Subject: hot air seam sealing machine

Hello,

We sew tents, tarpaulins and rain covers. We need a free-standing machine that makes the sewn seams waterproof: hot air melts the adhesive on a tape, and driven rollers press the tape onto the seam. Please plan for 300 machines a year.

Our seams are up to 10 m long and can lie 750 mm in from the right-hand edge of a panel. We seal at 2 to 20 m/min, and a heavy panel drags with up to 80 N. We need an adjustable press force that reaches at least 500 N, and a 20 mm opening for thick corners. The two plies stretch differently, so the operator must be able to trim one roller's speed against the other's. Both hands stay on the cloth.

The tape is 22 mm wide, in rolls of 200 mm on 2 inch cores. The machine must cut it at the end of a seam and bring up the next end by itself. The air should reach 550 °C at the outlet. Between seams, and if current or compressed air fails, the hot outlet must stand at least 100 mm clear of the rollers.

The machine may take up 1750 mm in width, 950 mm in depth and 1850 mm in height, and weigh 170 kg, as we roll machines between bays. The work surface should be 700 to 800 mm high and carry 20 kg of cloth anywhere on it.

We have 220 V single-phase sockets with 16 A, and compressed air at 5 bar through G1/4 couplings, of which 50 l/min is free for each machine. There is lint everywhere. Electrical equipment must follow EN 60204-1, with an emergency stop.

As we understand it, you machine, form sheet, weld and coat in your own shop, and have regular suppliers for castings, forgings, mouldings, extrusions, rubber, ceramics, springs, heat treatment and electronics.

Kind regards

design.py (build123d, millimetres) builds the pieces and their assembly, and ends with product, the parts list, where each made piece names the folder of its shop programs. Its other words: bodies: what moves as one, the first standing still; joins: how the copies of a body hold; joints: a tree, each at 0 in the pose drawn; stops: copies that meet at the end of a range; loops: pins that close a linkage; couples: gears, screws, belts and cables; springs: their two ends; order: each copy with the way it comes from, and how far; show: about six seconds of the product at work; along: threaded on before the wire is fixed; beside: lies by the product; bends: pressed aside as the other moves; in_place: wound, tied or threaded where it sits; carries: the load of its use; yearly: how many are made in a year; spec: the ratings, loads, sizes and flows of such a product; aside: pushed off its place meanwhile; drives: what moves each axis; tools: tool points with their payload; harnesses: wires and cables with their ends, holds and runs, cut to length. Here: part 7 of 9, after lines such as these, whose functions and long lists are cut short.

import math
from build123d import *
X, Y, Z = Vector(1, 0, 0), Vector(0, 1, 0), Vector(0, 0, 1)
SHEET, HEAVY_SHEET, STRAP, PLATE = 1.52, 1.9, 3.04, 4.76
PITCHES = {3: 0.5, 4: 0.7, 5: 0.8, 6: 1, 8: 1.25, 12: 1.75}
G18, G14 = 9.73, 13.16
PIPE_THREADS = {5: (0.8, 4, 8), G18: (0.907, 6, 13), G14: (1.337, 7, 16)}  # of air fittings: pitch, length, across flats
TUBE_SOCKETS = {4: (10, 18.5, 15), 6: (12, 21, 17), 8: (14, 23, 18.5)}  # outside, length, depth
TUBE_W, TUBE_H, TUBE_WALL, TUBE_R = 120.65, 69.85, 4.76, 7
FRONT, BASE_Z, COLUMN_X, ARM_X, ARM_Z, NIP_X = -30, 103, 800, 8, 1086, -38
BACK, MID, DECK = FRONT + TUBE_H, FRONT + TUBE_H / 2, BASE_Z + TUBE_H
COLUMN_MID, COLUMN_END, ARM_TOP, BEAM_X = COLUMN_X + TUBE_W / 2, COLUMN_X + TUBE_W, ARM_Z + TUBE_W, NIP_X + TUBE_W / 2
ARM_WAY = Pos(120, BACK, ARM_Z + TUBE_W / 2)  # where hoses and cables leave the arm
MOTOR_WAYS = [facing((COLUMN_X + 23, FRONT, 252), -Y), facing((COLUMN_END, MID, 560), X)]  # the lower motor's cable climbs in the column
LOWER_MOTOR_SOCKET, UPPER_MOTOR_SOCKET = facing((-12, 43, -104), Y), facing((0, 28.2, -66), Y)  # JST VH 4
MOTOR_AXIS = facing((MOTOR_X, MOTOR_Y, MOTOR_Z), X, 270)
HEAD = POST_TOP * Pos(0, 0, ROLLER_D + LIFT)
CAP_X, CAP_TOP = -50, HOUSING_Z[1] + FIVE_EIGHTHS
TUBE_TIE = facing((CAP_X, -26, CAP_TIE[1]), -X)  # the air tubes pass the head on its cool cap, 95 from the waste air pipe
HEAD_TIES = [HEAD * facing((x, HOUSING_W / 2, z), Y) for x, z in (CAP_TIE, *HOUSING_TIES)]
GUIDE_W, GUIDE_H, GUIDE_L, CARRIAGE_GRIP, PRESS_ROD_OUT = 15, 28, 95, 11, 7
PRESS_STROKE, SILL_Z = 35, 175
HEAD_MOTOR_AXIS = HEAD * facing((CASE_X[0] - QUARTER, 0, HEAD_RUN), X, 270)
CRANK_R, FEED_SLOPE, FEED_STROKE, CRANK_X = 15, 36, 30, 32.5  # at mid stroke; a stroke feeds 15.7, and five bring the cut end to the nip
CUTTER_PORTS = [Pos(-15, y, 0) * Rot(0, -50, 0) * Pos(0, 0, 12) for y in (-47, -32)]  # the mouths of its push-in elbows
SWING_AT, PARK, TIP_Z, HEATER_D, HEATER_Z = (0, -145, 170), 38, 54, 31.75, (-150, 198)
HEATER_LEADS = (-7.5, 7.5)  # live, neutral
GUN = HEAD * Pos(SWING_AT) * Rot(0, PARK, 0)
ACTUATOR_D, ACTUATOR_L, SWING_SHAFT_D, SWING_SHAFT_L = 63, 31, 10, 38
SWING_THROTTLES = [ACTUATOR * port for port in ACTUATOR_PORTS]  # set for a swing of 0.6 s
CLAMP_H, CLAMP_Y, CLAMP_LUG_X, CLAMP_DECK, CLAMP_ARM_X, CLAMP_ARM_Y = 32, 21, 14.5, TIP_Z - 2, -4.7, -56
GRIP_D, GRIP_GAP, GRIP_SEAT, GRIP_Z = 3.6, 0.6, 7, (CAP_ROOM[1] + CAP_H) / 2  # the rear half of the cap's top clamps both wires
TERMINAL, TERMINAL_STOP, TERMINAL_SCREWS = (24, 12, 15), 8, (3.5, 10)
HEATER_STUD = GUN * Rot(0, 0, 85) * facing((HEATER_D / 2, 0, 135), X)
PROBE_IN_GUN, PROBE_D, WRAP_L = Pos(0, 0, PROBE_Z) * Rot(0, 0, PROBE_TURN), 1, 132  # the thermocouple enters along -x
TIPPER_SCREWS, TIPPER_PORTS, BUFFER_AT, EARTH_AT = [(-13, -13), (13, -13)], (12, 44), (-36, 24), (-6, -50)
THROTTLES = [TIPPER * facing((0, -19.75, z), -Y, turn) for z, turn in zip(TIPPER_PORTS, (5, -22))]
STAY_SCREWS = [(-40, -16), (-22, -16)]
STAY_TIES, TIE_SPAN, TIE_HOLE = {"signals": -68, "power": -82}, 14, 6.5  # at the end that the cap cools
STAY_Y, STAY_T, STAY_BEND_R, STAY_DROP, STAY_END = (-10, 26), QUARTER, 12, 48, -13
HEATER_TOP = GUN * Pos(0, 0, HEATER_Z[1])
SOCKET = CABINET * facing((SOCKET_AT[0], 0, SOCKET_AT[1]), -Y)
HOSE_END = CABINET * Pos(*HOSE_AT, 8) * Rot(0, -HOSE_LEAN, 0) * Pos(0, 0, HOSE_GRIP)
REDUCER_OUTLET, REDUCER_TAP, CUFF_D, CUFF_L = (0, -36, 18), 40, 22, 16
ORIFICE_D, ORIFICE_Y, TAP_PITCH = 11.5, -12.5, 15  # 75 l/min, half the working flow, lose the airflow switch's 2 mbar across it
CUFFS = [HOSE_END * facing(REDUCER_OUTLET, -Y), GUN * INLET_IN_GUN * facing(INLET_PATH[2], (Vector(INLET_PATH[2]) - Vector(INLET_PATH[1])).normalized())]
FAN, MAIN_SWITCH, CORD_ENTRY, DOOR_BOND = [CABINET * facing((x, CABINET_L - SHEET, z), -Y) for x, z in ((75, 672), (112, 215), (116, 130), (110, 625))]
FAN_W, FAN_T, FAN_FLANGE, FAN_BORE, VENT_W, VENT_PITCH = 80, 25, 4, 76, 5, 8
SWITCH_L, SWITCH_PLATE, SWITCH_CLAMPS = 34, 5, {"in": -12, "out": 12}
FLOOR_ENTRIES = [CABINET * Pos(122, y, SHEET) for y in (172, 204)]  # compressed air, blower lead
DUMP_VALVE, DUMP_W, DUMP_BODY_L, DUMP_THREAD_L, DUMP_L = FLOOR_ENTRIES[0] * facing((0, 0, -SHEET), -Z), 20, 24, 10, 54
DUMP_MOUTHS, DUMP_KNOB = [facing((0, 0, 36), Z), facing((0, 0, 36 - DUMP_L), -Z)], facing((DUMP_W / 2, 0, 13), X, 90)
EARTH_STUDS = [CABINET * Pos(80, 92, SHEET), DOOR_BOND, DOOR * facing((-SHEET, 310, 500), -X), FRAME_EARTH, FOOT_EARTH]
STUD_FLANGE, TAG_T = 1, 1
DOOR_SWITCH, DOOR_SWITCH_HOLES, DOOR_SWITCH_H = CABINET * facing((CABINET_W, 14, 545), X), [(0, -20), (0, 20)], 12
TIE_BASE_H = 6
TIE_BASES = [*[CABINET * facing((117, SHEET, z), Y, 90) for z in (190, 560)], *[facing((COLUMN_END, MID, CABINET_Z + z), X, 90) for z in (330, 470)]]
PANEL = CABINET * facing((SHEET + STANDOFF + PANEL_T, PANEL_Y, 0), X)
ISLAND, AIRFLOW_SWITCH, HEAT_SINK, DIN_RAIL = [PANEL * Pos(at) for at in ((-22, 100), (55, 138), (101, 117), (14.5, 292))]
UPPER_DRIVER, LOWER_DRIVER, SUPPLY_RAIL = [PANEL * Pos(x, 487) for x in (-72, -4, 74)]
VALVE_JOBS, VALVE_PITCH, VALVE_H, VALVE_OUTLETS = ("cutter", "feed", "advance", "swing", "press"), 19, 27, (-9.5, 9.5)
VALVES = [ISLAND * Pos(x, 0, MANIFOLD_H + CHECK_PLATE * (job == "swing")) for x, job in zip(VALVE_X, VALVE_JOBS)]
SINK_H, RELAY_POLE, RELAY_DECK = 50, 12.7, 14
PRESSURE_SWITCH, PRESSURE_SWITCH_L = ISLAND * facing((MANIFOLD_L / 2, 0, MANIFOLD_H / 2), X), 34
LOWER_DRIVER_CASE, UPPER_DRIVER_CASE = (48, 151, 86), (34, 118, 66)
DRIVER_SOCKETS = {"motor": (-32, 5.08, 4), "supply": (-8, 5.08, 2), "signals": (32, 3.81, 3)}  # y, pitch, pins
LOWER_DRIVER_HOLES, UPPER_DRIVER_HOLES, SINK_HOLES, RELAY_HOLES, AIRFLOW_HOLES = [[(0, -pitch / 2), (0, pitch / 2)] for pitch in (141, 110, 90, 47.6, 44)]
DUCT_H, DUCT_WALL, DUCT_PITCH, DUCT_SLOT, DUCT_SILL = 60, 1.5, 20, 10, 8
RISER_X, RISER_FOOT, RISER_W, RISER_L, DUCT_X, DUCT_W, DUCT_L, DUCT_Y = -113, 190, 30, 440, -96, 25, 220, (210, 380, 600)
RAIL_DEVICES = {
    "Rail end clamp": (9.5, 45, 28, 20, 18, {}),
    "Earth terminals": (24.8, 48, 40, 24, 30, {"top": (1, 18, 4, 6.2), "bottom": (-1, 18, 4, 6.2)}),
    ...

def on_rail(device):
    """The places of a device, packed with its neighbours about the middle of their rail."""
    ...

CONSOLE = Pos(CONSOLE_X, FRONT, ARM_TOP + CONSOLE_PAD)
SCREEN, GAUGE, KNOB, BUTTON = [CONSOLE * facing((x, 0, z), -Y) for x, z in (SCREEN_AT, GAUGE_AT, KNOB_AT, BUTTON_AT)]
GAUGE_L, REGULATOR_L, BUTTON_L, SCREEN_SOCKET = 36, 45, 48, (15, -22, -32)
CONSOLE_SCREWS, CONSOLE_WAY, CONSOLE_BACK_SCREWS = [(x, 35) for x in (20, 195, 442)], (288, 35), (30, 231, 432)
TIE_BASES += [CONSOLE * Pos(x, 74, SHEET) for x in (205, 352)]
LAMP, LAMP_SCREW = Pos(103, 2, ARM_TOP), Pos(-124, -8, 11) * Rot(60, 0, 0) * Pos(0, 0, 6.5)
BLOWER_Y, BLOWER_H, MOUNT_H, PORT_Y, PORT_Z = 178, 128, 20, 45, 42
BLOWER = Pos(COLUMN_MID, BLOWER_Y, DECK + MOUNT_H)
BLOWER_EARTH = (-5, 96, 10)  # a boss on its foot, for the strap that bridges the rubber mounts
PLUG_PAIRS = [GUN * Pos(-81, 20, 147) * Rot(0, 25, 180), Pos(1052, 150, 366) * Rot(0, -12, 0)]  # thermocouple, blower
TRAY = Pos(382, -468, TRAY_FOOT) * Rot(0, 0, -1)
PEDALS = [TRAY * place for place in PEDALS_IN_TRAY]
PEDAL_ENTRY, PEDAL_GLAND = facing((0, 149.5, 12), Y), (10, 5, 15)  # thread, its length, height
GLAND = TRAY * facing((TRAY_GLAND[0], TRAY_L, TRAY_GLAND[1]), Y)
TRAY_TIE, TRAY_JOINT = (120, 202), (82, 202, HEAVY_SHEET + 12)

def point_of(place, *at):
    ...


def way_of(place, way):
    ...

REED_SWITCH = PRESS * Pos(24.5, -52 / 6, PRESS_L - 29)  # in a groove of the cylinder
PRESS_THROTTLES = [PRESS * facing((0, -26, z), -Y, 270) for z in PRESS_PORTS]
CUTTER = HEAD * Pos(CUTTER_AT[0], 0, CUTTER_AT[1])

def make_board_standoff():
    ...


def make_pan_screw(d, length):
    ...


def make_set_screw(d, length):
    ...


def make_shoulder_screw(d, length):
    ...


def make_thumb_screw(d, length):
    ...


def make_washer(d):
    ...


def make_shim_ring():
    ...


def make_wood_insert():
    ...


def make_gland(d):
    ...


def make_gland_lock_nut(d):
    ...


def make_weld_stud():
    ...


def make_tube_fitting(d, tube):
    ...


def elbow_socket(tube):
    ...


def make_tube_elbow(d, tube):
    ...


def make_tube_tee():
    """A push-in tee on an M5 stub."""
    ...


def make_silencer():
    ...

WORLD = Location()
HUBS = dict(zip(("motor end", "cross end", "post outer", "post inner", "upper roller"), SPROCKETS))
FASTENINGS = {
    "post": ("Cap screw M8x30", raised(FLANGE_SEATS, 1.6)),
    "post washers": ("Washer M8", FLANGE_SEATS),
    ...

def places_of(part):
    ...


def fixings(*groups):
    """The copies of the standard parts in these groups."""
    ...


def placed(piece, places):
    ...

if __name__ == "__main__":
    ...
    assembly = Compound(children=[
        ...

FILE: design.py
        *placed(make_pan_screw(3, 10), places_of("Pan screw M3x10")),  # Pan screw M3x10
        *placed(make_pan_screw(4, 5), places_of("Pan screw M4x5")),  # Pan screw M4x5
        *placed(make_pan_screw(4, 6), places_of("Pan screw M4x6")),  # Pan screw M4x6
        *placed(make_pan_screw(4, 8), places_of("Pan screw M4x8")),  # Pan screw M4x8
        *placed(make_pan_screw(5, 8), places_of("Pan screw M5x8")),  # Pan screw M5x8
        *placed(make_set_screw(3, 3), places_of("Set screw M3x3")),  # Set screw M3x3
        *placed(make_set_screw(3, 4), places_of("Set screw M3x4")),  # Set screw M3x4
        *placed(make_set_screw(4, 4), places_of("Set screw M4x4")),  # Set screw M4x4
        *placed(make_set_screw(4, 8), places_of("Set screw M4x8")),  # Set screw M4x8
        *placed(make_set_screw(6, 20), places_of("Set screw M6x20")),  # Set screw M6x20
        *placed(make_shoulder_screw(6, 10), places_of("Shoulder screw 6")),  # Shoulder screw 6
        *placed(make_shoulder_screw(8, 10), places_of("Shoulder screw 8")),  # Shoulder screw 8
        *placed(make_thumb_screw(5, 22), places_of("Thumb screw")),  # Thumb screw
        *placed(make_washer(6), places_of("Washer M6")),  # Washer M6
        *placed(make_washer(8), places_of("Washer M8")),  # Washer M8
        *placed(make_shim_ring(), places_of("Shim ring 12")),  # Shim ring 12
        *placed(make_wood_insert(), places_of("Wood insert")),  # Wood insert
        *placed(make_board_standoff(), places_of("Board standoff")),  # Board standoff
        *placed(make_weld_stud(), places_of("Weld stud")),  # Weld stud
        *placed(make_gland(16), places_of("Gland M16")),  # Gland M16
        *placed(make_gland(20), places_of("Gland M20")),  # Gland M20
        *placed(make_gland_lock_nut(16), places_of("Gland nut M16")),  # Gland nut M16
        *placed(make_gland_lock_nut(20), places_of("Gland nut M20")),  # Gland nut M20
        *placed(make_tube_fitting(G18, 4), places_of("Valve fitting 4")),  # Valve fitting 4
        *placed(make_tube_fitting(G18, 6), places_of("Valve fitting 6")),  # Valve fitting 6
        *placed(make_tube_elbow(5, 4), places_of("Tube elbow 4")),  # Tube elbow 4
        *placed(make_tube_elbow(G14, 6), places_of("Tube elbow 6")),  # Tube elbow 6
        *placed(make_tube_elbow(G14, 8), places_of("Tube elbow 8")),  # Tube elbow 8
        *placed(make_tube_tee(), places_of("Tube tee")),  # Tube tee
        *placed(make_silencer(), places_of("Silencer")),  # Silencer
    ])


# ---------------------------------------------------------------- The product

S235, DC01, C45, STAINLESS, ALUMINIUM, TOOL_STEEL = "mild steel S235", "steel DC01", "steel C45", "stainless steel 304", "aluminium 6061-T6", "tool steel O1"
WHITE, GREEN, PEDAL_BLUE, DEVICE_GREY = "#eeeeee paint", "#1f9482 plastic", "#8fd0d6 paint", "light grey plastic"
BLACKENED, BLACK_ANODISED, NICKEL, BRIGHT = "blackened steel", "black anodised aluminium", "nickel", "zinc steel"
STEATITE, FIRED = "ceramic steatite", "#e4dcc8 plastic"
CASTOR = "swivel castor 75 x 30, stem M12 x 25, 75 kg"
LOWER_MOTOR, UPPER_MOTOR = "stepper motor NEMA 34, 86 x 118, keyed shaft 14, 8.5 N m, 48 V 90 W", "stepper motor NEMA 23, 56 x 76, D shaft 8, 1.9 N m, 48 V 40 W"
PRESS_CYLINDER, ADVANCE_CYLINDER = f"compact air cylinder, bore 40, stroke {PRESS_STROKE}", "compact air cylinder, bore 25, stroke 10"
PEN_CYLINDER, CUT_CYLINDER = f"pen air cylinder, bore 10, stroke {FEED_STROKE}", "block air cylinder, bore 12, stroke 10, non-rotating rod"
VANE_ACTUATOR, LINEAR_GUIDE = f"vane rotary air actuator {ACTUATOR_D} across, shaft {SWING_SHAFT_D}, adjustable stops, 2.5 N m at 5 bar", f"profile rail 15 x {GUIDE_L} with square carriage"
QUICK_NUT, WORK_LAMP = "quick-release nut M6 with lever", "gooseneck LED lamp with magnetic base, 24 V 3 W"
VALVE_ISLAND = "valve island, five 5/2 solenoid valves G1/8 on a manifold, each 24 V 3 W"
HAND_VALVE = "3/2 shut-off and exhaust hand valve with detent, bulkhead M16, tube 8"
DOOR_HINGE, DOOR_LATCH = "weld-on lift-off hinge 10 x 60", "flush cabinet latch 28 x 96 with push button"
TOUCH_PANEL, PANEL_GAUGE, STOP_BUTTON = "touch panel 4.3 inch, cut-out 131 x 79, 24 V 5 W", "flanged pressure gauge 40, 0 to 10 bar", "emergency stop button 22, red head 40 with lamp, yellow disc 60, twist to release, positive opening contact 24 V 3 A"
GATE_VALVE, AIR_SERVICE, FOOT_SWITCH = "gate valve G1", "air service unit G1/4, filter-regulator with gauge, oil mist separator", "foot switch, momentary, 15 A 250 V, 80 x 150"
ISOLATOR = "load-break main switch for a panel, 2 poles, 25 A, 230 V"
FAN_FILTER = "filter for an 80 fan, screwed frame and snap-on cover with mat"


def thread(male, d, start, end, pitch=None):
    return {"male": male, "d": d, "pitch": pitch or PITCHES.get(d) or PIPE_THREADS[d][0], "from": start, "to": end}


def made(folder, material, finish, **more):
    return {"folder": folder, "material": material, "finish": finish, **more}


def stub(d):
    return thread(True, d, (0, 0, 0), (0, 0, -PIPE_THREADS[d][1]))


def bought(name, material, grams, finish, **more):
    return {"bought": name, "material": material, "grams": grams, "finish": finish, **more}


def copies(name, count):
    return [f"{name}-{k + 1}" for k in range(count)]


def ones(*names):
    return [f"{name}-1" for name in names]


def inner(*names):
    return fixings(*(f"{name} inner ring" for name in names))


def outer(*names):
    return fixings(*(f"{name} outer ring" for name in names))


def joint(name, kind, on, moves, frame, axis=Z, at=(0, 0, 0), **more):
    return {"name": name, "type": kind, "on": on, "moves": moves, "at": point_of(frame, *at), "axis": way_of(frame, axis), **more}


def put(names, way=None, travel=60, frame=WORLD):
    names = [names] if isinstance(names, str) else names
    return {"put": names} if way is None else {"put": names, "from": way_of(frame, way), "travel": travel}


def steered(names, *moves):
    """A step of several straight moves, from the place outward."""
    return {**put(names), "path": list(moves)}


def fasten(*groups):
    """A step for each group of screws, nuts or washers, along its own axis."""
    steps = []
    for name in groups:
        part, places = FASTENINGS[name]
        length = part.rpartition("x")[2]
        steps.append(put(fixings(name), Z, int(length) + 2 if length.isdigit() else 24, places[0]))
    return steps


def bearing(name, way):
    return put(inner(name) + outer(name), way, 20)


def housed(name, housing, way):
    """A bearing and its circlip go into their seat on the bench."""
    return group(name, put(housing), bearing(name, way), put(fixings(f"{name} bore clip"), way, 6))


def keyed(name, sprocket, way):
    return [put(fixings(f"{name} key"), X, 6, HUBS[name]), put(sprocket, way, 100), *fasten(f"{name} hub")]


def group(name, *steps):
    return {"group": name, "steps": list(steps)}


CASTOR_FORKS = copies("Castor fork", 2) + copies("Castor brake fork", 2)
BEARING_SEATS = {  # shaft and housing, where the ring is pressed
    "post right": ("Post shaft-1", "Bearing plate-1"), "post left": ("Post shaft-1", "Bearing plate-2"), "column": ("Base shaft-1", "Bearing plate-3"),
    "stand": ("Base shaft-1", "Shaft stand-1"), "roller arm": ("Upper roller shaft-1", "Roller arm-1"), "arm lid": ("Upper roller shaft-1", "Roller arm lid-1"),
    "post head": (None, "Post head-1"), "cheek": ("Lower roller shaft-1", None),
    "knee left": ("Knee stud-1", "Knee sprocket-1"), "knee right": ("Knee stud-1", "Knee sprocket-1"),
}
DOWEL_SEATS = {"cheek dowels": "Post head-1", "housing dowels": "Arm end plate-1", "lid dowels": "Roller arm-1", "lever stop": "Feeder frame-1", "cutter guide": "Blade holder-1"}
# MIG fillets on the frame, post and brackets; TIG on sheet and stainless. Outside seams are ground flush, and the corners along them rounded to R0.5, before coating.
WELDS = [
    ("Cross beam-1", "Right foot-1"), ("Cross beam-1", "Left foot-1"), ("Column-1", "Right foot-1"), ("Column cap-1", "Column-1"), ("Arm-1", "Column-1"),
    ("Arm end plate-1", "Arm-1"), ("Gusset-1", "Arm-1"), ("Gusset-1", "Column-1"), ("Air bracket-1", "Column-1"), ("Post pad-1", "Left foot-1"),
    *[(f"{name}-{k}", "Left foot-1" if k < 3 else "Right foot-1") for name in ("Foot nose", "Castor boss") for k in (1, 2, 3, 4)],
    *[(plate, "Right foot-1") for plate in copies("Foot diaphragm", 2)],
    ("Lower post-1", "Post flange-1"), ("Post step-1", "Lower post-1"), ("Upper post-1", "Post step-1"), ("Post neck-1", "Upper post-1"), ("Nut strip-1", "Upper post-1"),
    *[(end, "Shaft cover-1") for end in ones("Shaft cover end", "Shaft cover stop", "Chain hood")],
    *[(end, "Motor cover-1") for end in [*copies("Motor cover end", 2), "Motor cover floor-1"]],
    *[(end, rail) for end in copies("Table end rail", 2) for rail in copies("Table rail", 2)],
    ("Left bracket web-1", "Left table bracket-1"), ("Right bracket web-1", "Right table bracket-1"), ("Ramp stay-1", "Ramp-1"),
    ("Feeder lug-1", "Feeder cheek-1"), ("Heater inlet-1", "Heater tube-1"), ("Heater stud-1", "Heater tube-1"), ("Waste pipe stay-1", "Waste air pipe-1"),
    *[(post, "Waste air pipe-1") for post in copies("Guard post", 2)],
    ("Tape guide rod-1", "Reel arm-1"), ("Door stop-1", "Cabinet back-1"),
    *[(end, wall) for end in ones("Cabinet top", "Cabinet floor") for wall in ones("Cabinet front", "Cabinet back")],
    *[(half, "Cabinet back-1") for half in copies("Hinge pin half", 2)], *[(half, "Cabinet door-1") for half in copies("Hinge socket half", 2)],
    *zip(copies("Weld stud", 5), ones("Cabinet floor", "Cabinet back", "Cabinet door", "Column", "Right foot")), ("Console panel-1", "Console case-1"),
]


# ---------------------------------------------------------------- Wiring and air
# 220 V, 13 A come through the main switch: by the 13 A breaker to the 24 V supply and the contactor, by the 3 A motor breaker to the blower relay.
# Door switch and stop button feed the five valves, the drive relay's coil and, through pressure switch and airflow switch, the contactor's coil and the heater relay's input.
# The controller closes the coils' return, and works the valves, only once Start is touched on the screen after a stop. It opens it above 720 C, at a broken thermocouple, or if the reading doesn't rise at full power.
# The contactor feeds only the heater's solid state relay, and the drive relay the steppers' 48 V supply, so lack of air stops no roller. The heater tube is earthed at its own stud.
# The heater's 9.1 A run from that relay through live lead, thermal fuse, coil and neutral lead back to the contactor.
# The blower takes 2.7 A from its relay by the Blower lead and cord; it is earthed through them, and by the Blower bond.
# 48 V, 3.5 A feed the two drivers; the Power harness takes their phases to the lower (4.2 A) and the upper motor (2.8 A).
# 24 V, 1.6 A feed the control board. The Control harness joins it to the drivers, five valves, relays, contactor, fan, pedal socket,
# pressure, airflow and door switches; Arm signals joins it to the screen, stop button, lamp, reed switch and thermocouple.

POWER_LEVEL, CORD_LEVEL, CONTROL_LEVEL = 18, 30, 44  # in the ducts, over the plate
BRANCH_LEAD, CORNER_LEADS = 12, (26, -26, -48)  # a branch leaves its bundle this far before it turns off
ARM_RUN, ARM_FLOOR_X = Pos(0, MID, ARM_WAY.position.Z), (COLUMN_X - 200, 290)  # between these the bundles lie on the floor of the arm
# Each bundle's lane as (y, z) in the column's ways and along the arm, and as (x, z) in the way to the head
LANES = {"hose": ((-7, 24), (-9, 10), (19, 4)), "tubes": ((0, -26), (2, -45), (-9, -10)), "power": ((-11, -5), (-23, -48), (-30, 2)), "signals": ((13, 4), (21, -49), (-16, 12))}


def end(on, by, frame, at, out, row=None, **more):
    return {"on": on, "by": by, "at": point_of(frame, at), "out": way_of(frame, out), **({"row": way_of(frame, row)} if row else {}), **more}


def hold(frame, at, along, **more):
    return {"at": point_of(frame, at), "along": way_of(frame, Vector(along).normalized()), **more}


def led(frame, *points):
    return [point_of(frame, at) for at in points]


def clamps(device, name, *used):
    _, high, *_, rows = RAIL_DEVICES[device]
    side, z, poles, pitch = rows[name]
    place, pins = on_rail(device)[0], {k: Vector((k - (poles + 1) / 2) * pitch, side * high / 2, z) for k in used or range(1, poles + 1)}
    return end(f"{device}-1", "ferrule", place, sum(pins.values(), Vector()) / len(pins), Y * side, X, pins={str(k): point_of(place, at) for k, at in pins.items()})


def board_plugs(*sockets):
    return {socket: {"board": "Control board-1", "ref": socket} for socket in sockets}


def relay_screws(side):
    deck = HEAT_SINK * Pos(0, side * RELAY_HOLES[1][1], SINK_H + RELAY_DECK)
    return end("Heater relay-1", "fork", deck, (0, 0, 0), Y * side, Z, pins={"1": point_of(deck, X * -RELAY_POLE), "2": point_of(deck, X * RELAY_POLE)})

def switch_clamps(name):
    return end("Main switch-1", "ferrule", MAIN_SWITCH, (0, SWITCH_CLAMPS[name], SWITCH_L), Z, X, pitch=14)


def inline_plug(place, poles, out, mates, **more):
    return {"by": f"Mini-Fit {poles}", "at": place.position, "out": way_of(place, out), "row": way_of(place, X), "mates": mates, **more}


def stud_ring(k, out):
    return end(f"Weld stud-{k}", "ring M5", WORLD, point_of(EARTH_STUDS[k - 1], 0, 0, STUD_FLANGE), out, way_of(EARTH_STUDS[k - 1], Z))


def fitting(name, k=0, turn=0):
    """The mouth of a push-in fitting of this group."""
    part, places = FASTENINGS[name]
    tube = int(part[-1]) if part[-1].isdigit() else 4
    socket = places[k] if "fitting" in part else places[k] * Rot(0, 0, turn) * elbow_socket(tube)
    return end(fixings(name)[k], "fitting", socket, (0, 0, TUBE_SOCKETS[tube][1]), Z)


def through_column(lane):
    ways, floor, _ = LANES[lane]
    return led(ARM_RUN, (COLUMN_END, *ways), (COLUMN_X, *ways), (ARM_FLOOR_X[0], *floor))


def to_head(lane, slant=22):
    _, floor, (x, z) = LANES[lane]
    return led(ARM_RUN, (ARM_FLOOR_X[1], *floor)) + led(ARM_WAY, (x + slant, floor[0] - TUBE_H / 2, z - 8), (x, -2, z))


def ducted(level, *rows):
    """Breakouts and runs in the cross ducts. A row gives the branches at a duct's slots: side, free length, and the stations from the slot on."""
    holds, runs = {}, []
    for k, (y, slots) in enumerate(zip(DUCT_Y, rows), 1):
        last, before, turn = f"corner {k}", None, CORNER_LEADS[k - 1]
        holds[last] = hold(PANEL, (RISER_X, y + turn, level), Y)
        for number, branches in slots.items():
            x, name, onward = DUCT_X + (number - 0.5) * DUCT_PITCH, f"duct {k} slot {number}", []
            if number == max(slots) and len(branches) == 1:
                onward = led(PANEL, (x - BRANCH_LEAD, y, level))
            else:
                holds[name] = hold(PANEL, (x - BRANCH_LEAD, y, level), X)
                runs.append({"via": [last, x - before, name], "in": f"Cross duct-{k}"} if before else
                            {"via": [last, x - BRANCH_LEAD - RISER_X + abs(turn) - 6, point_of(PANEL, RISER_X, y, level), name], "dressed": True})
                last, before = name, x
            runs += [{"via": [last, free, *onward, point_of(PANEL, x, y + side * DUCT_W / 2, level), *rest], "dressed": True} for side, free, *rest in branches]
    return holds, runs


def motor_wires(side, size, amps):
    return [[f"{side} {phase}", f"{side} motor.{k}", f"{side} stepper.{k}", f"{size} {colour}", amps]
            for k, (phase, colour) in enumerate(zip(("A+", "A-", "B+", "B-"), ("black", "green", "red", "blue")), 1)]


def pair(socket, first, nets, unit, amps, size="AWG22", colours=("red", "black", "white")):
    """Wires from the pins of a board's socket, in their order, to a unit."""
    return [[net, f"{socket}.{first + k}", f"{unit}.{k + 1}", f"{size} {colours[k]}", amps] for k, net in enumerate(nets.split())]


def cable(kind, d, start, finish, nets="", amps=0.1, first=1, colours=("red", "black", "white", "yellow", "grey"), **more):
    cores = [[net, str(first + k), str(k + 1), colours[k], 0 if net == "PE" else amps] for k, net in enumerate(nets.split())]
    return {"kind": kind, "d": d, "from": start, "to": finish, **({"cores": cores} if cores else {}), **more}


def air_tube(d, start, finish, colour="black"):
    bore = {4: 2.5, 6: 4, 8: 5}[d]
    return cable(f"{colour} PU hose {d}x{bore}", d, start, finish)


MAINS_COLOURS = ("brown", "blue", "green-yellow")
DRIVER_PLUGS = {f"{side} {name}": end(f"{side.title()} driver-1", f"pluggable {pitch} {pins}", place, (-wide / 6, y, high), Z, Y, keyed="coding pins")
                for side, place, (wide, _, high) in (("upper", UPPER_DRIVER, UPPER_DRIVER_CASE), ("lower", LOWER_DRIVER, LOWER_DRIVER_CASE)) for name, (y, pitch, pins) in DRIVER_SOCKETS.items()}
POWER_HOLDS, POWER_RUNS = ducted(
    POWER_LEVEL,
    {2: [(1, 58, "earth bottom")], 4: [(1, 38, "24 V supply")], 6: [(1, 41, "contactor out")],
     8: [(1, 58, "neutral bottom")], 9: [(1, 59, "live bottom")], 10: [(-1, 105, *led(PANEL, (98, 180, 42)), "heater relay")]},
    {2: [(-1, 65, "earth top"), (1, 136, *led(PANEL, (-70, 412, 45), (-76, 428, 96)), "upper motor")],
     3: [(-1, 49, "blower relay in"), (1, 167, *led(PANEL, (-42, 450, 40), (-50, 477, 90)), "upper supply")],
     5: [(1, 153, *led(PANEL, (-8, 408, 50), (-11, 424, 114)), "lower motor")], 6: [(-1, 46, "contactor in")],
     7: [(1, 180, *led(PANEL, (27, 425, 50), (22, 472, 112)), "lower supply")], 8: [(-1, 64, "neutral top"), (1, 44, "48 V supply in")],
     9: [(-1, 64, "live top"), (1, 44, "48 V supply out")], 10: [(-1, 46, "blower breaker out"), (1, 70, "drive relay out")], 11: [(-1, 42, "breaker out"), (1, 68, "drive relay in")]})
CONTROL_HOLDS, CONTROL_RUNS = ducted(
    CONTROL_LEVEL,
    {2: [(-1, 44, "cutter valve")], 3: [(-1, 44, "feed valve")], 4: [(-1, 43, "advance valve")], 5: [(-1, 43, "swing valve")], 6: [(-1, 43, "press valve")],
     8: [(-1, 54, "airflow switch")], 9: [(-1, 135, *led(PANEL, (73, 160, 46), (70, 112, 44)), "pressure switch")],
     11: [(-1, 240, *led(PANEL, (132, 170, 50), (133, 80, 56), (118, 54, 62)), "heater relay")]},
    {3: [(-1, 50, "blower relay")], 4: [(-1, 43, "supply")], 6: [(-1, 86, "contactor")]},
    {2: [(1, 57, "J4"), (-1, 110, *led(PANEL, (-74, 550, 88)), "upper signals")], 4: [(1, 57, "J5")], 5: [(-1, 124, *led(PANEL, (-10, 556, 104)), "lower signals")],
     6: [(1, 57, "J3")], 8: [(1, 57, "J2")], 9: [(1, 57, "J1")], 10: [(1, 54, *led(PANEL, (98, 630, 50)), "fan"), (-1, 77, "drive relay")]})
OUTLETS = {f"{job} {port}": fitting(f"{job} valve", k) for job in VALVE_JOBS for k, port in enumerate("AB")}
STAY = HEAD * Pos(0, STAY_SCREWS[0][1], CAP_TOP)
WIRED_AFTER = "Tie base-6"

HARNESSES = [
    {"name": "Power", "after": WIRED_AFTER,
     "ends": {
         **{f"{name} top": clamps(f"{name.title()} terminals", "top", 1, 2, 3) for name in ("earth", "neutral", "live")},
         **{f"{name} bottom": clamps(f"{name.title()} terminals", "bottom", 2) for name in ("neutral", "live")},
         "earth bottom": clamps("Earth terminals", "bottom", 3, 4),
         "contactor in": clamps("Contactor", "in", 2, 3), "contactor out": clamps("Contactor", "out", 2, 3), "blower relay in": clamps("Blower relay", "in"),
         "drive relay in": clamps("Drive relay", "in"), "drive relay out": clamps("Drive relay", "out"),
         "breaker out": clamps("Circuit breaker", "out"), "blower breaker out": clamps("Blower breaker", "out"), "24 V supply": clamps("Control supply", "in"), "heater relay": relay_screws(1),
         "48 V supply in": clamps("Motor supply", "clamps", 1, 2, 3), "48 V supply out": clamps("Motor supply", "clamps", 4, 5, 6, 7),
         **{name: plug for name, plug in DRIVER_PLUGS.items() if "signals" not in name},
         "cabinet earth": stud_ring(1, -Y), "frame earth": stud_ring(4, -Z),
         **{f"{side} stepper": end(f"{side.title()} motor-1", "JST VH 4", socket, (0, 0, 0), Z, X)
            for side, socket in (("lower", MOTOR_AXIS * LOWER_MOTOR_SOCKET), ("upper", HEAD_MOTOR_AXIS * UPPER_MOTOR_SOCKET))},
         **{f"heater {pole}": end("Heater terminals-1", "ferrule", HEATER_TOP, (x, 0, TERMINAL_STOP), Z) for pole, x in zip(("live", "neutral"), HEATER_LEADS)},
         "heater earth": end("Heater stud-1", "ring M5", HEATER_STUD, (0, 0, STUD_FLANGE), Y, Z)},
     "holds": {
         **POWER_HOLDS,
         **{f"{pole} grip": hold(HEATER_TOP, (x, 0, GRIP_Z), Z, by="Cord clamp-1", after="Cord clamp-1") for pole, x in zip(("live", "neutral"), HEATER_LEADS)},
         "riser foot": hold(PANEL, (RISER_X, RISER_FOOT - 5, POWER_LEVEL), Y), "riser top": hold(PANEL, (RISER_X, RISER_FOOT + RISER_L, POWER_LEVEL + 6), (0, 1, 0.3)),
         **{name: hold(ARM_RUN, (x, *LANES["power"][1]), X) for name, x in zip(("arm in", "arm out"), ARM_FLOOR_X)},
         "housing": hold(HEAD_TIES[1], (0, 0, 13.5), X, tie="Tie mount-2"), "motor branch": hold(HEAD, (-20, 68, 200), (1, 0, -0.2)),
         "stay": hold(STAY, (STAY_TIES["power"], 0, STAY_T + 4), Y, tie="Waste pipe stay-1"), "inlet": hold(CUFFS[1], (-15.5, 0, -2), Z, tie="Hose cuff-2")},
     "runs": [
         *POWER_RUNS,
         {"via": ["riser foot", 51, "corner 1", 118, "corner 2", 276, "riser top"], "in": "Riser duct-1"},
         {"via": ["riser foot", 99, *led(PANEL, (-143, 140, 26)), "frame earth"], "dressed": True},
         {"via": ["riser foot", 206, *led(PANEL, (-122, 110, 14), (-140, 45, 40), (-148, 14, 58)), "cabinet earth"], "dressed": True},
         {"via": ["riser foot", 638, *led(PANEL, (-128, 125, 42), (-162, 103, 48)), *led(MOTOR_WAYS[1], (0, 0, 0)), *led(WORLD, (875, 12, 500), (829, 18, 300)),
                  *led(MOTOR_WAYS[0], (0, 0, -2), (-24, -2, 16), (-70, -18, 8)), "lower stepper"], "cover": "braid"},
         {"via": ["riser top", 452, *led(PANEL, (-135, 672, 44), (-184, 682, 44)), *through_column("power")[:2], "arm in"], "cover": "braid", "dressed": True},
         {"via": ["arm in", 311, "arm out"], "cover": "conduit 10"},
         {"via": ["arm out", 385, *to_head("power")[1:], *led(HEAD, (105, 46, 158), (60, 63, 190)), "housing", 40, "motor branch"], "cover": "braid", "dressed": True},
         {"via": ["motor branch", 130, *led(HEAD, (-90, 72, 192)), "upper stepper"], "cover": "braid"},
         {"via": ["motor branch", 152, *led(HEAD, (-72, 50, 222), (-82, 18, 253)), "stay", 200, *led(HEAD, (-75, -62, 264), (-40, -105, 305)), "inlet"], "cover": "sleeve"},
         {"via": ["inlet", 215, *led(GUN, (-52, 18, 195), (-54, 12, 250), (-30, 4, 273)), "live grip"], "cover": "sleeve"},
         {"via": ["inlet", 235, *led(GUN, (-53, 23, 195), (-54, 17, 252), (-20, 8, 280)), "neutral grip"], "cover": "sleeve"},
         *[{"via": [f"{pole} grip", GRIP_Z - TERMINAL_STOP - 5, f"heater {pole}"], "cover": "sleeve", "dressed": True} for pole in ("live", "neutral")],
         {"via": ["inlet", 104, *led(GUN, (-48, 26, 176), (-16, 28, 180)), "heater earth"], "cover": "white sleeve", "dressed": True}],
     "wires": [
         *[wire for k, (pole, block, colour) in enumerate((("L", "live", "brown"), ("N", "neutral", "blue")), 1) for wire in (
             [f"{pole}2", f"breaker out.{k}", f"{block} top.1", f"2.5 mm2 {colour}", 10.3],
             [f"{pole}2", f"{block} top.2", f"contactor in.{k + 1}", f"1.5 mm2 {colour}", 9.1], [f"{pole}2", f"{block} top.3", f"drive relay in.{k}", f"1.5 mm2 {colour}", 0.9],
             [f"{pole}2", f"{block} bottom.1", f"24 V supply.{k}", f"1.5 mm2 {colour}", 0.3], [f"{pole}3", f"blower breaker out.{k}", f"blower relay in.{k}", f"1.5 mm2 {colour}", 2.7],
             [f"DRIVE_{pole}", f"drive relay out.{k}", f"48 V supply in.{k}", f"1.5 mm2 {colour}", 0.9])],
         ["HEAT_L", "contactor out.2", "heater relay.1", "1.5 mm2 brown", 9.1], ["HEATER", "heater relay.2", "heater live.1", "1.5 mm2 silicone black", 9.1],
         ["HEAT_N", "contactor out.3", "heater neutral.1", "1.5 mm2 silicone black", 9.1],
         ["PE", "earth bottom.2", "24 V supply.3", "1.5 mm2 green-yellow"], ["PE", "earth bottom.1", "cabinet earth.1", "2.5 mm2 green-yellow"],
         ["PE", "earth top.1", "frame earth.1", "2.5 mm2 green-yellow"], ["PE", "earth top.2", "heater earth.1", "1.5 mm2 silicone green-yellow"],
         ["PE", "earth top.3", "48 V supply in.3", "1.5 mm2 green-yellow"],
         *[[net, f"48 V supply out.{pin + k}", f"{side} supply.{to}", f"0.75 mm2 {colour}", amps] for k, (side, amps) in enumerate((("upper", 1), ("lower", 2.5)))
           for net, pin, to, colour in (("+48V", 4, 1, "red"), ("0V", 6, 2, "black"))],
         *motor_wires("lower", "0.75 mm2", 4.2), *motor_wires("upper", "0.5 mm2 flex", 2.8)]},
    {"name": "Clamp bond", "after": WIRED_AFTER,
     "ends": {"tube": end("Heater stud-1", "ring M5", HEATER_STUD, (0, 0, STUD_FLANGE + TAG_T), -Y, Z), "clamp": end(*fixings("heater earth"), "ring M4", GUN, (*EARTH_AT, CLAMP_DECK), -X, Z)},
     "runs": [{"via": ["tube", 139, *led(GUN, (-6, 26, 98), (-24, 20, 88), (-26, 0, 80), (-30, -20, 72), (-34, -46, 56)), "clamp"], "cover": "white sleeve", "dressed": True}],
     "wires": [["PE", "tube.1", "clamp.1", "1.5 mm2 silicone green-yellow"]]},
    {"name": "Mains cord", "after": WIRED_AFTER,
     "ends": {"mains": {"by": "open", "at": point_of(CORD_ENTRY, -20, -60, -95), "out": Z}, "strip": hold(CORD_ENTRY, (0, 0, 45), Z, by="strip"),
              "switch": switch_clamps("in"), "earth": clamps("Earth terminals", "bottom", 1)},
     "holds": {"gland": hold(CORD_ENTRY, (0, 0, -24), Z, by="Gland M20-1")},
     "runs": [["mains", 109, "gland", 69, "strip"], {"via": ["strip", 115, *led(PANEL, (66, 168, 104)), "switch"], "cover": "sleeve"},
              {"via": ["strip", 330, *led(PANEL, (74, 134, 96), (74, 172, CORD_LEVEL), (74, DUCT_Y[0] + 4, CORD_LEVEL + 4), (-86, DUCT_Y[0] + 4, CORD_LEVEL + 4), (-84, 236, CORD_LEVEL)), "earth"], "dressed": True}],
     "cables": [cable("3x2.5 cable", 8.5, "mains", "strip", "L N PE", 13, colours=MAINS_COLOURS)],
     "wires": [["L", "strip.1", "switch.1", "2.5 mm2 brown", 13], ["N", "strip.2", "switch.2", "2.5 mm2 blue", 13], ["PE", "strip.3", "earth.4", "2.5 mm2 green-yellow"]]},
    {"name": "Blower lead", "after": WIRED_AFTER,
     "ends": {"plug": inline_plug(PLUG_PAIRS[1], 3, Z, "Blower cord.plug"), "strip": hold(PANEL, (33, 160, 42), (0, 1, -0.7), by="strip"),
              "relay": clamps("Blower relay", "out"), "earth": clamps("Earth terminals", "bottom", 2)},
     "holds": {"gland": hold(FLOOR_ENTRIES[1], (0, 0, -19), Z, by="Gland M16-1"), "fork": hold(PANEL, (-32, DUCT_Y[0] - 4, CORD_LEVEL), X)},
     "runs": [["plug", 87, "gland", 215, *led(PANEL, (4, 55, 108), (31, 115, 76)), "strip"],
              {"via": ["strip", 112, *led(PANEL, (34, 180, CORD_LEVEL), (34, DUCT_Y[0] - 3, CORD_LEVEL)), "fork"], "dressed": True},
              {"via": ["fork", 50, *led(PANEL, (-46, DUCT_Y[0] + DUCT_W / 2, 26)), "relay"], "dressed": True},
              {"via": ["fork", 92, *led(PANEL, (-68, DUCT_Y[0] - 4, CORD_LEVEL), (-71, 236, 26)), "earth"], "dressed": True}],
     "cables": [cable("3x1.25 cable", 7, "plug", "strip", "BLOWER_L BLOWER_N PE", 2.7, colours=MAINS_COLOURS)],
     "wires": [["BLOWER_L", "strip.1", "relay.1", "1.5 mm2 brown", 2.7], ["BLOWER_N", "strip.2", "relay.2", "1.5 mm2 blue", 2.7], ["PE", "strip.3", "earth.3", "1.5 mm2 green-yellow"]]},
    {"name": "Switch link", "after": WIRED_AFTER,
     "ends": {"switch": switch_clamps("out"), "breaker": clamps("Circuit breaker", "in"), "blower breaker": clamps("Blower breaker", "in")},
     "runs": [{"via": ["switch", free, *led(PANEL, (80, 232, z), (x, 231, 42)), name], "dressed": True} for name, free, x, z in (("breaker", 95, 100, 78), ("blower breaker", 90, 84, 72))],
     "wires": [[net, f"switch.{k}", f"{name}.{k}", f"2.5 mm2 {MAINS_COLOURS[k - 1]}", amps]  # twin ferrules at the switch
               for name, amps in (("breaker", 10.3), ("blower breaker", 2.7)) for k, net in enumerate(("L1", "N1"), 1)]},
    {"name": "Door bond", "after": WIRED_AFTER, "ends": {"wall": stud_ring(2, -Z), "door": stud_ring(3, Z)},
     "runs": [["wall", 165, *led(PANEL, (112, 580, 96), (78, 562, 128)), "door"]], "wires": [["PE", "wall.1", "door.1", "2.5 mm2 flex green-yellow"]]},
    {"name": "Blower bond", "after": "Weld stud-5", "ends": {"foot": stud_ring(5, Y), "blower": end("Blower-1", "ring M5", BLOWER, BLOWER_EARTH, Y, Z, after="Blower-1")},
     "runs": [["foot", 95, *led(BLOWER, (0, 156, -3)), "blower"]], "wires": [["PE", "foot.1", "blower.1", "2.5 mm2 flex green-yellow"]]},
    {"name": "Blower cord", "after": WIRED_AFTER,
     "ends": {"plug": inline_plug(PLUG_PAIRS[1], 3, -Z, "Blower lead.plug"), "blower": end("Blower-1", "lead", BLOWER, (75, -20, BLOWER_H + 78), X, Y)},
     "runs": [["blower", 275, *led(WORLD, (964, 128, 388), (970, 102, 345), (1000, 88, 308), (1040, 118, 308)), "plug"]],
     "cables": [cable("white 3x1.25 cable", 7, "plug", "blower", "BLOWER_L BLOWER_N PE", 2.7, colours=MAINS_COLOURS)]},
    {"name": "Control", "after": WIRED_AFTER,
     "ends": {
         **board_plugs("J1", "J2", "J3", "J4", "J5"), **{name: plug for name, plug in DRIVER_PLUGS.items() if "signals" in name},
         **{f"{job} valve": end(f"Solenoid valve-{k}", "lead", valve, (0, 72, 19), Y, X) for k, (job, valve) in enumerate(zip(VALVE_JOBS, VALVES), 1)},
         "supply": clamps("Control supply", "out"), "contactor": clamps("Contactor", "coil"), "blower relay": clamps("Blower relay", "coil"), "drive relay": clamps("Drive relay", "coil"), "heater relay": relay_screws(-1),
         "airflow switch": end("Airflow switch-1", "spade 4.8", AIRFLOW_SWITCH, (0, 17, 22), Y, X, pitch=9), "fan": end("Cabinet fan-1", "lead", FAN, (0, 1 - FAN_W / 2, FAN_T), Z, X),
         "pressure switch": end("Pressure switch-1", "lead", PRESSURE_SWITCH, (0, 11, PRESSURE_SWITCH_L - 6), Y, Z),
         "door switch": end("Door switch-1", "lead", DOOR_SWITCH, (6, 0, 6), X, Y), "pedals": end("Pedal socket-1", "solder", SOCKET, (0, 0, -10), -Z, X, pitch=5)},
     "holds": CONTROL_HOLDS,
     "runs": [*CONTROL_RUNS, {"via": ["corner 1", 118, "corner 2", 198, "corner 3"], "in": "Riser duct-1"},
              {"via": ["corner 3", 134, *led(PANEL, (-128, 540, CONTROL_LEVEL), (-148, 542, 70), (-160, 545, 120)), "door switch"], "dressed": True},
              {"via": ["corner 1", 260, *led(PANEL, (RISER_X, 180, CONTROL_LEVEL), (-116, 110, 54), (-150, 50, 54)), "pedals"], "cover": "twisted"}],
     "wires": [*pair("J1", 1, "VIN GND", "supply", 1.6, "0.75 mm2"), *[wire for k, job in enumerate(VALVE_JOBS) for wire in pair("J2", 2 * k + 1, f"ENABLE {job.upper()}", f"{job} valve", 0.13)],
               *pair("J3", 1, "AIRFLOW MAINS", "contactor", 0.23), *pair("J3", 3, "+24V BLOWER", "blower relay", 0.03), *pair("J3", 5, "AIRFLOW HEAT", "heater relay", 0.02),
               ["ENABLE", "J3.7", "pressure switch.1", "AWG22 red", 0.25], ["AIR", "pressure switch.2", "airflow switch.1", "AWG22 white", 0.25], ["AIRFLOW", "airflow switch.2", "J3.8", "AWG22 black", 0.25],
               ["ENABLE", "J3.7", "drive relay.1", "AWG22 red", 0.03], ["MAINS", "J3.2", "drive relay.2", "AWG22 black", 0.03],  # twin ferrules at the board
               *pair("J4", 1, "+5V UPPER_STEP UPPER_DIR", "upper signals", 0.02), *pair("J4", 4, "+5V LOWER_STEP LOWER_DIR", "lower signals", 0.02),
               *pair("J5", 1, "+24V GND", "fan", 0.1), *pair("J5", 3, "+24V DOOR", "door switch", 0.9), *pair("J5", 5, "+24V LEFT_PEDAL RIGHT_PEDAL", "pedals", 0.01)]},
    {"name": "Arm signals", "after": WIRED_AFTER,
     "ends": {
         **board_plugs("J6", "J7", "J8"), "screen": end("Touch screen-1", "pluggable 3.81 5", SCREEN, SCREEN_SOCKET, -Z, X),
         "button": end("Stop button body-1", "solder", BUTTON, (0, 0, -BUTTON_L), -Z, X, pitch=4), "lamp": end("Lamp base-1", "lead", LAMP, (0, 19, 9), Y, X),
         "reed switch": end("Reed switch-1", "lead", REED_SWITCH, (2.5, 0, 19), X, Y), "thermocouple plug": inline_plug(PLUG_PAIRS[0], 2, -Z, "Thermocouple lead.plug", body="heater")},
     "holds": {
         "board": hold(PANEL, (-140, 697, 62), (1, 0, 0.8)), "console branch": hold(ARM_RUN, (510, *LANES["signals"][1]), X), "console": hold(CONSOLE, (CONSOLE_WAY[0] - 6, CONSOLE_WAY[1], 0), Z),
         **{name: hold(TIE_BASES[k], (0, 0, TIE_BASE_H + 3), X, tie=f"Tie base-{k + 1}") for k, name in enumerate(("screen tie", "button tie"), 4)},
         "head": hold(HEAD, (125, 46, 185), (-0.4, 0.2, 1)), "stay": hold(STAY, (STAY_TIES["signals"], 0, STAY_T + 2), Y, tie="Waste pipe stay-1")},
     "runs": [
         ["J6", 105, *led(PANEL, (-98, 686, 72)), "board"], ["J7", 105, *led(PANEL, (-98, 705, 72)), "board"], ["J8", 105, *led(PANEL, (-98, 716, 70)), "board"],
         {"via": ["board", 485, *through_column("signals"), "console branch", 492, *to_head("signals"), "head"], "cover": "ties"}, ["console branch", 146, *led(ARM_RUN, (464, 12, -10)), "console"],
         ["console", 100, *led(CONSOLE, (262, 56, 32)), "screen tie", 115, *led(CONSOLE, (145, 76, 20)), "screen"],
         ["console", 110, *led(CONSOLE, (292, 66, 20)), "button tie", 110, *led(CONSOLE, (402, 82, 40)), "button"],
         ["head", 120, *led(HEAD, (122, 30, 222), (138, 0, 206)), "lamp"], {"via": ["head", 128, *led(HEAD, (112, 40, 208), (64, 12, 212), (60, 9, 249)), "reed switch"], "dressed": True},
         ["head", 288, *led(HEAD, (104, 54, 218), (-68, 57, 222), (-68, 18, 253)), "stay"], ["stay", 210, *led(HEAD, (-67, -62, 260), (-48, -112, 295)), "thermocouple plug"]],
     "cables": [cable("5x0.25 screened cable", 5.2, "J6", "screen", "+24V GND TXD RXD GND", 0.21), cable("4x0.25 cable", 4.6, "J6", "button", "DOOR ENABLE +24V MAINS", 0.9, 6),
                cable("2x0.25 cable", 3.8, "J7", "lamp", "+24V GND", 0.13), cable("2x0.14 cable", 2.8, "J7", "reed switch", "+24V DOWN", 0.01, 3),
                cable("2x0.22 screened flex thermocouple cable", 3, "J8", "thermocouple plug", "TC GND", 0, colours=("green", "white"))]},
    {"name": "Thermocouple lead", "after": WIRED_AFTER,
     "ends": {"plug": inline_plug(PLUG_PAIRS[0], 2, Z, "Arm signals.thermocouple plug", body="heater"), "probe": end("Thermocouple-1", "lead", GUN * PROBE_IN_GUN, (HEATER_D / 2 + 2, 0, WRAP_L + 10), Z, Y)},
     "holds": {"tube": hold(GUN, (-13, 13, 116), Z, by="tape", on="Heater tube-1")},  # glass tape, on the cold end
     "runs": [{"via": ["probe", 130, *led(GUN, (-16, 24, TIP_Z)), "tube", 195, *led(GUN, (-27, -7, 160), (-33, -4, 205), (-48, 6, 214), (-62, 14, 190)), "plug"], "cover": "grey braid"}],
     "wires": pair("plug", 1, "TC GND", "probe", 0, "AWG24 PTFE", ("green", "white"))},
    {"name": "Pedal lead",
     "ends": {"plug": end("Pedal socket-1", "M17 4", SOCKET, (0, 0, 42), Z, drawn="Pedal plug-1", fitted_in_place=True), "joint": hold(TRAY, TRAY_JOINT, X, by="splice"),
              **{side: end(f"Pedal gland-{k + 1}", "lead", PEDALS[k] * PEDAL_ENTRY, (0, 0, PEDAL_GLAND[2]), Z, X) for k, side in enumerate(("left", "right"))}},
     "holds": {"gland": hold(GLAND, (0, 0, 14), Z, by="Tray gland-1"), "tray": hold(TRAY, (*TRAY_TIE, HEAVY_SHEET + 12), X, tie="Tie mount-4")},
     "runs": [["plug", 1045, *led(WORLD, (948, -92, 462), (934, -40, 424), (928, 46, 405), (850, 50, 290), (808, 72, 186), (770, 108, 165), (720, 70, 30), (660, -40, 4)), "gland", 125, "tray", 38, "joint"],
              ["joint", 325, *led(TRAY, (-50, 204, 7), (-172, 206, 28)), "left"], ["joint", 155, *led(TRAY, (130, 190, 14), (190, 192, 8)), "right"]],
     "cables": [cable("3x0.5 cable", 6, "plug", "joint", "+24V LEFT_PEDAL RIGHT_PEDAL", 0.01),
                *[cable("2x0.5 cable", 5.5, "joint", side, cores=[["+24V", "1", "1", "red", 0.01], [f"{side.upper()}_PEDAL", pin, "2", "white", 0.01]]) for side, pin in (("left", "2"), ("right", "3"))]]},
    # The console's regulator lies between the press valve and the top of the cylinder; the tape jet blows while the feed cylinder draws
    {"name": "Air tubes", "after": WIRED_AFTER,
     "ends": {
         **OUTLETS, "regulator in": fitting("regulator inlet"), "regulator out": fitting("regulator outlet"), "jet": fitting("jet tee"), "feed return": fitting("feed elbows", 1),
         **{f"press {k}": end(f"Press throttle-{k}", "fitting", place, (0, -24, 12.5), -Y) for k, place in enumerate(PRESS_THROTTLES, 1)},
         **{f"advance {k}": end(f"Throttle-{k}", "fitting", place, (0, -20, 8), -Y) for k, place in enumerate(THROTTLES, 1)},
         **{f"cutter {k}": end("Cutter cylinder-1", "fitting", CUTTER * mouth, (0, 0, 0), Z) for k, mouth in enumerate(CUTTER_PORTS, 1)},
         **{f"swing {k}": end(f"Throttle-{k + 2}", "fitting", place, (0, -20, 8), -Y) for k, place in enumerate(SWING_THROTTLES, 1)}},
     "holds": {
         "island": hold(PANEL, (-156, 205, 62), (-0.3, 1, -0.4)), "row B": hold(PANEL, (-112, 145, 92), (1, -0.8, 0.3)), "row A": hold(PANEL, (-122, 122, 92), (1, -1, 0.3)),
         **{f"far {port}": hold(PANEL, (-62, y, 112), (1, -0.25, 0.1)) for port, y in (("A", 98), ("B", 122))},
         **{f"column {k}": hold(TIE_BASES[k + 1], (0, 0, TIE_BASE_H + 9), X, tie=f"Tie base-{k + 2}") for k in (1, 2)},
         **{name: hold(ARM_RUN, (x, *LANES["tubes"][1]), X) for name, x in (("to regulator", 525), ("from regulator", 380))},
         "housing": hold(HEAD_TIES[2], (0, 0, 18), X, tie="Tie mount-3"), "head": hold(HEAD_TIES[2], (-34, 0, 18), X),
         "cap": hold(HEAD * TUBE_TIE, (0, -2, 16), X, tie="Tie mount-5")},
     "runs": [
         *[[name, free, mouth["at"] + Vector(24 + 3 * (k // 2), -26 if k < 4 else -16, 4), f"{'row' if k < 4 else 'far'} {name[-1]}"]
           for k, ((name, mouth), free) in enumerate(zip(OUTLETS.items(), (90, 85, 110, 105, 65, 67, 90, 90, 110, 110)))],
         *[{"via": [f"far {port}", far, f"row {port}", near, "island"], "cover": "ties"} for port, far, near in (("A", 71, 100), ("B", 62, 85))],
         {"via": ["island", 140, "column 1", 141, "column 2"], "cover": "ties"}, {"via": ["to regulator", 146, "from regulator"], "cover": "ties"}, ["housing", 34, "head"],
         {"via": ["column 2", 610, *led(PANEL, (-174, 560, 33), (-174, 610, 56), (-174, 661, 56)), *led(ARM_RUN, (770, *LANES["tubes"][0]), (700, *LANES["tubes"][1])), "to regulator"], "cover": "ties"},
         {"via": ["from regulator", 414, *to_head("tubes"), *led(HEAD, (108, 66, 144)), "housing"], "cover": "ties"},
         ["to regulator", 275, *led(ARM_RUN, (480, 4, -10)), *led(CONSOLE, (293, 41, 0), (312, 64, 34), (350, 76, 44)), "regulator in"],
         ["from regulator", 185, *led(ARM_RUN, (450, -2, -10)), *led(CONSOLE, (294, 30, 0)), "regulator out"],
         ["head", 255, *led(HEAD, (-56, 96, 180), (-48, 104, 255), (-34, 62, 302)), "press 1"], ["head", 200, *led(HEAD, (-48, 92, 178), (-38, 98, 235), (-32, 62, 258)), "press 2"],
         ["head", 185, *led(HEAD, (-48, 98, 150), (-24, 132, 154), (10, 114, 146)), "feed return"], ["head", 205, *led(HEAD, (-72, 62, 136), (-92, 10, 128), (-80, -27, 110)), "jet"],
         ["cap", 300, *led(HEAD, (-84, -66, 205), (-110, -80, 120), (-108, -64, 58)), "cutter 1"], ["cap", 305, *led(HEAD, (-88, -62, 205), (-114, -74, 120), (-110, -54, 58)), "cutter 2"],
         {"via": ["head", 245, *led(HEAD, (-85, 88, 168), (-110, 58, 212), (-82, 14, 230)), "cap"], "cover": "ties"},
         ["cap", 100, *led(HEAD, (-60, -70, 221)), "swing 1"], ["cap", 110, *led(HEAD, (-64, -82, 212)), "swing 2"],
         ["cap", 300, *led(GUN, (-90, 58, -22), (-48, -10, -84), (-26, -60, -96)), "advance 1"], ["cap", 275, *led(GUN, (-94, 58, -16), (-56, -10, -70), (-38, -66, -66)), "advance 2"]],
     "cables": [air_tube(6, "press A", "regulator in"), air_tube(6, "regulator out", "press 1"), air_tube(6, "press B", "press 2"), air_tube(4, "feed A", "jet"), air_tube(4, "feed B", "feed return"),
                *[air_tube(4, f"{job} {port}", f"{job} {k}") for job in ("cutter", "advance", "swing") for k, port in enumerate("AB", 1)]]},
    {"name": "Feed link", "after": WIRED_AFTER, "ends": {"jet": fitting("jet tee", turn=180), "cylinder": fitting("feed elbows")},
     "runs": [["jet", 195, *led(HEAD, (-79, -8, 24), (-60, 36, 24), (-11, 54, 35)), "cylinder"]], "cables": [air_tube(4, "jet", "cylinder")]},
    {"name": "Gauge line", "after": WIRED_AFTER, "ends": {"regulator": fitting("gauge line"), "gauge": fitting("gauge line", 1)},
     "runs": [["regulator", 57, "gauge"]], "cables": [air_tube(4, "regulator", "gauge")]},
    {"name": "Air supply", "after": WIRED_AFTER, "ends": {"unit": fitting("air unit outlet"), "valve": end("Dump valve-1", "fitting", DUMP_VALVE * DUMP_MOUTHS[0], (0, 0, 0), Z)},
     "runs": [["unit", 305, *led(WORLD, (1002, 104, 288), (1036, 112, 262), (1070, 128, 315), (1036, 136, 372)), "valve"]], "cables": [air_tube(8, "unit", "valve", "grey")]},
    {"name": "Manifold feed", "after": WIRED_AFTER, "ends": {"valve": end("Dump valve-1", "fitting", DUMP_VALVE * DUMP_MOUTHS[1], (0, 0, 0), Z), "manifold": fitting("manifold inlet")},
     "runs": [["valve", 150, *led(PANEL, (-52, 54, 106), (-84, 76, 90)), "manifold"]], "cables": [air_tube(8, "valve", "manifold", "grey")]},
    {"name": "Process air", "after": WIRED_AFTER, "ends": {name: end(spigot, "fitting", CUFFS[k], (0, 0, 0), Z, drawn=f"Hose cuff-{k + 1}")
                                                           for k, (name, spigot) in enumerate((("reducer", "Hose reducer-1"), ("heater", "Heater inlet-1")))},
     "holds": {**{f"wall {k}": hold(TIE_BASES[k - 1], (0, 0, TIE_BASE_H + CUFF_D / 2 + 0.5), X, tie=f"Tie base-{k}") for k in (1, 2)},
               "cap": hold(HEAD_TIES[0], (0, 0, 9.5 + CUFF_D / 2), X, tie="Tie mount-1")},
     "runs": [["reducer", 310, *led(PANEL, (-100, 48, 84), (-168, 82, 93)), "wall 1", 371, "wall 2"], ["cap", 358, *led(HEAD, (-86, 52, 250), (-106, -10, 272), (-58, -85, 286)), "heater"],
              ["wall 2", 1204, *led(PANEL, (-181, 680, 70)), *led(ARM_RUN, (750, *LANES["hose"][0]), (580, *LANES["hose"][1])), *to_head("hose", 43)[:2],
               *led(HEAD, (112, 82, 178), (30, 76, 236)), "cap"]],
     "cables": [cable("grey spiral air hose", CUFF_D, "reducer", "heater")]},
    *[{"name": f"{name} tap", "after": WIRED_AFTER,
       "ends": {"reducer": end("Hose reducer-1", "fitting", HOSE_END, (0, y, REDUCER_TAP), Z), "switch": end("Airflow switch-1", "fitting", AIRFLOW_SWITCH, (y + TAP_PITCH / 2, 0, 42), Z)},
       "runs": [["reducer", 94, *led(PANEL, (56 + y, 118, 67)), "switch"]], "cables": [air_tube(4, "reducer", "switch")]} for name, y in (("Upstream", 0), ("Downstream", -TAP_PITCH))],
]

product = {
    "name": "Long-arm hot air seam sealing machine",
    "yearly": 300,
    "pieces": {
        "Left foot": made("left_foot", S235, WHITE),
        "Right foot": made("right_foot", S235, WHITE),
        "Foot diaphragm": made("foot_diaphragm", S235, "steel"),
        "Foot nose": made("foot_nose", S235, WHITE),
        "Castor boss": made("castor_boss", S235, WHITE),
        "Cross beam": made("cross_beam", S235, WHITE),
        "Column": made("column", S235, WHITE),
        "Column cap": made("column_cap", S235, WHITE),
        "Arm": made("arm", S235, WHITE),
        "Arm end plate": made("arm_end_plate", S235, WHITE),
        "Gusset": made("gusset", S235, WHITE),
        "Air bracket": made("air_bracket", S235, WHITE),
        "Post pad": made("post_pad", S235, WHITE),
        "Way edging": bought("edge protection strip for 5 mm plate, cut to 215", "rubber EPDM", 6, "black rubber"),
        "Column grommet": bought("rubber grommet for a 25 mm hole, 25 x 20, 5 mm panel", "rubber", 3, "black rubber"),
        "Tie mount": bought("screw-down cable tie mount 22 x 14, M4", "PA6", 2, "white plastic"),
        "Castor head": bought(CASTOR, "zinc steel", 69, "zinc steel", threads=[thread(True, 12, (0, 0, 0), (0, 0, 25))]),
        "Castor fork": bought(CASTOR, "zinc steel", 130, "zinc steel"),
        "Castor brake fork": bought(CASTOR, "zinc steel", 156, "zinc steel"),
        "Castor wheel": bought(CASTOR, "PP", 40, "#a9a7a2 plastic"),
        "Castor tyre": bought(CASTOR, "polyurethane", 80, "black rubber"),
        "Post flange": made("post_flange", S235, WHITE),
        "Lower post": made("lower_post", S235, WHITE),
        "Post step": made("post_step", S235, WHITE),
        "Upper post": made("upper_post", S235, WHITE),
        "Nut strip": made("nut_strip", S235, WHITE),
        "Post hatch": made("post_hatch", DC01, WHITE),
        "Post neck": made("post_neck", S235, WHITE),
        "Post head": made("post_head", S235, BLACKENED),
        "Post cheek": made("post_cheek", ALUMINIUM, "polished aluminium"),
        "Bearing plate": made("bearing_plate", S235, WHITE),
        "Roller core": made("roller_core", C45, "steel"),
        "Roller tread": made("roller_tread", "silicone", GREEN),
        "Sprocket": made("sprocket", C45, BLACKENED),
        "Lower motor sprocket": made("lower_motor_sprocket", C45, BLACKENED),
        "Upper motor sprocket": made("upper_motor_sprocket", C45, BLACKENED),
        "Roller sprocket": made("roller_sprocket", C45, BLACKENED),
        "Knee sprocket": made("knee_sprocket", C45, BLACKENED),
        "Knee stud": made("knee_stud", C45, BRIGHT),
        "Knee spacer": made("knee_spacer", "brass C360", "brass"),
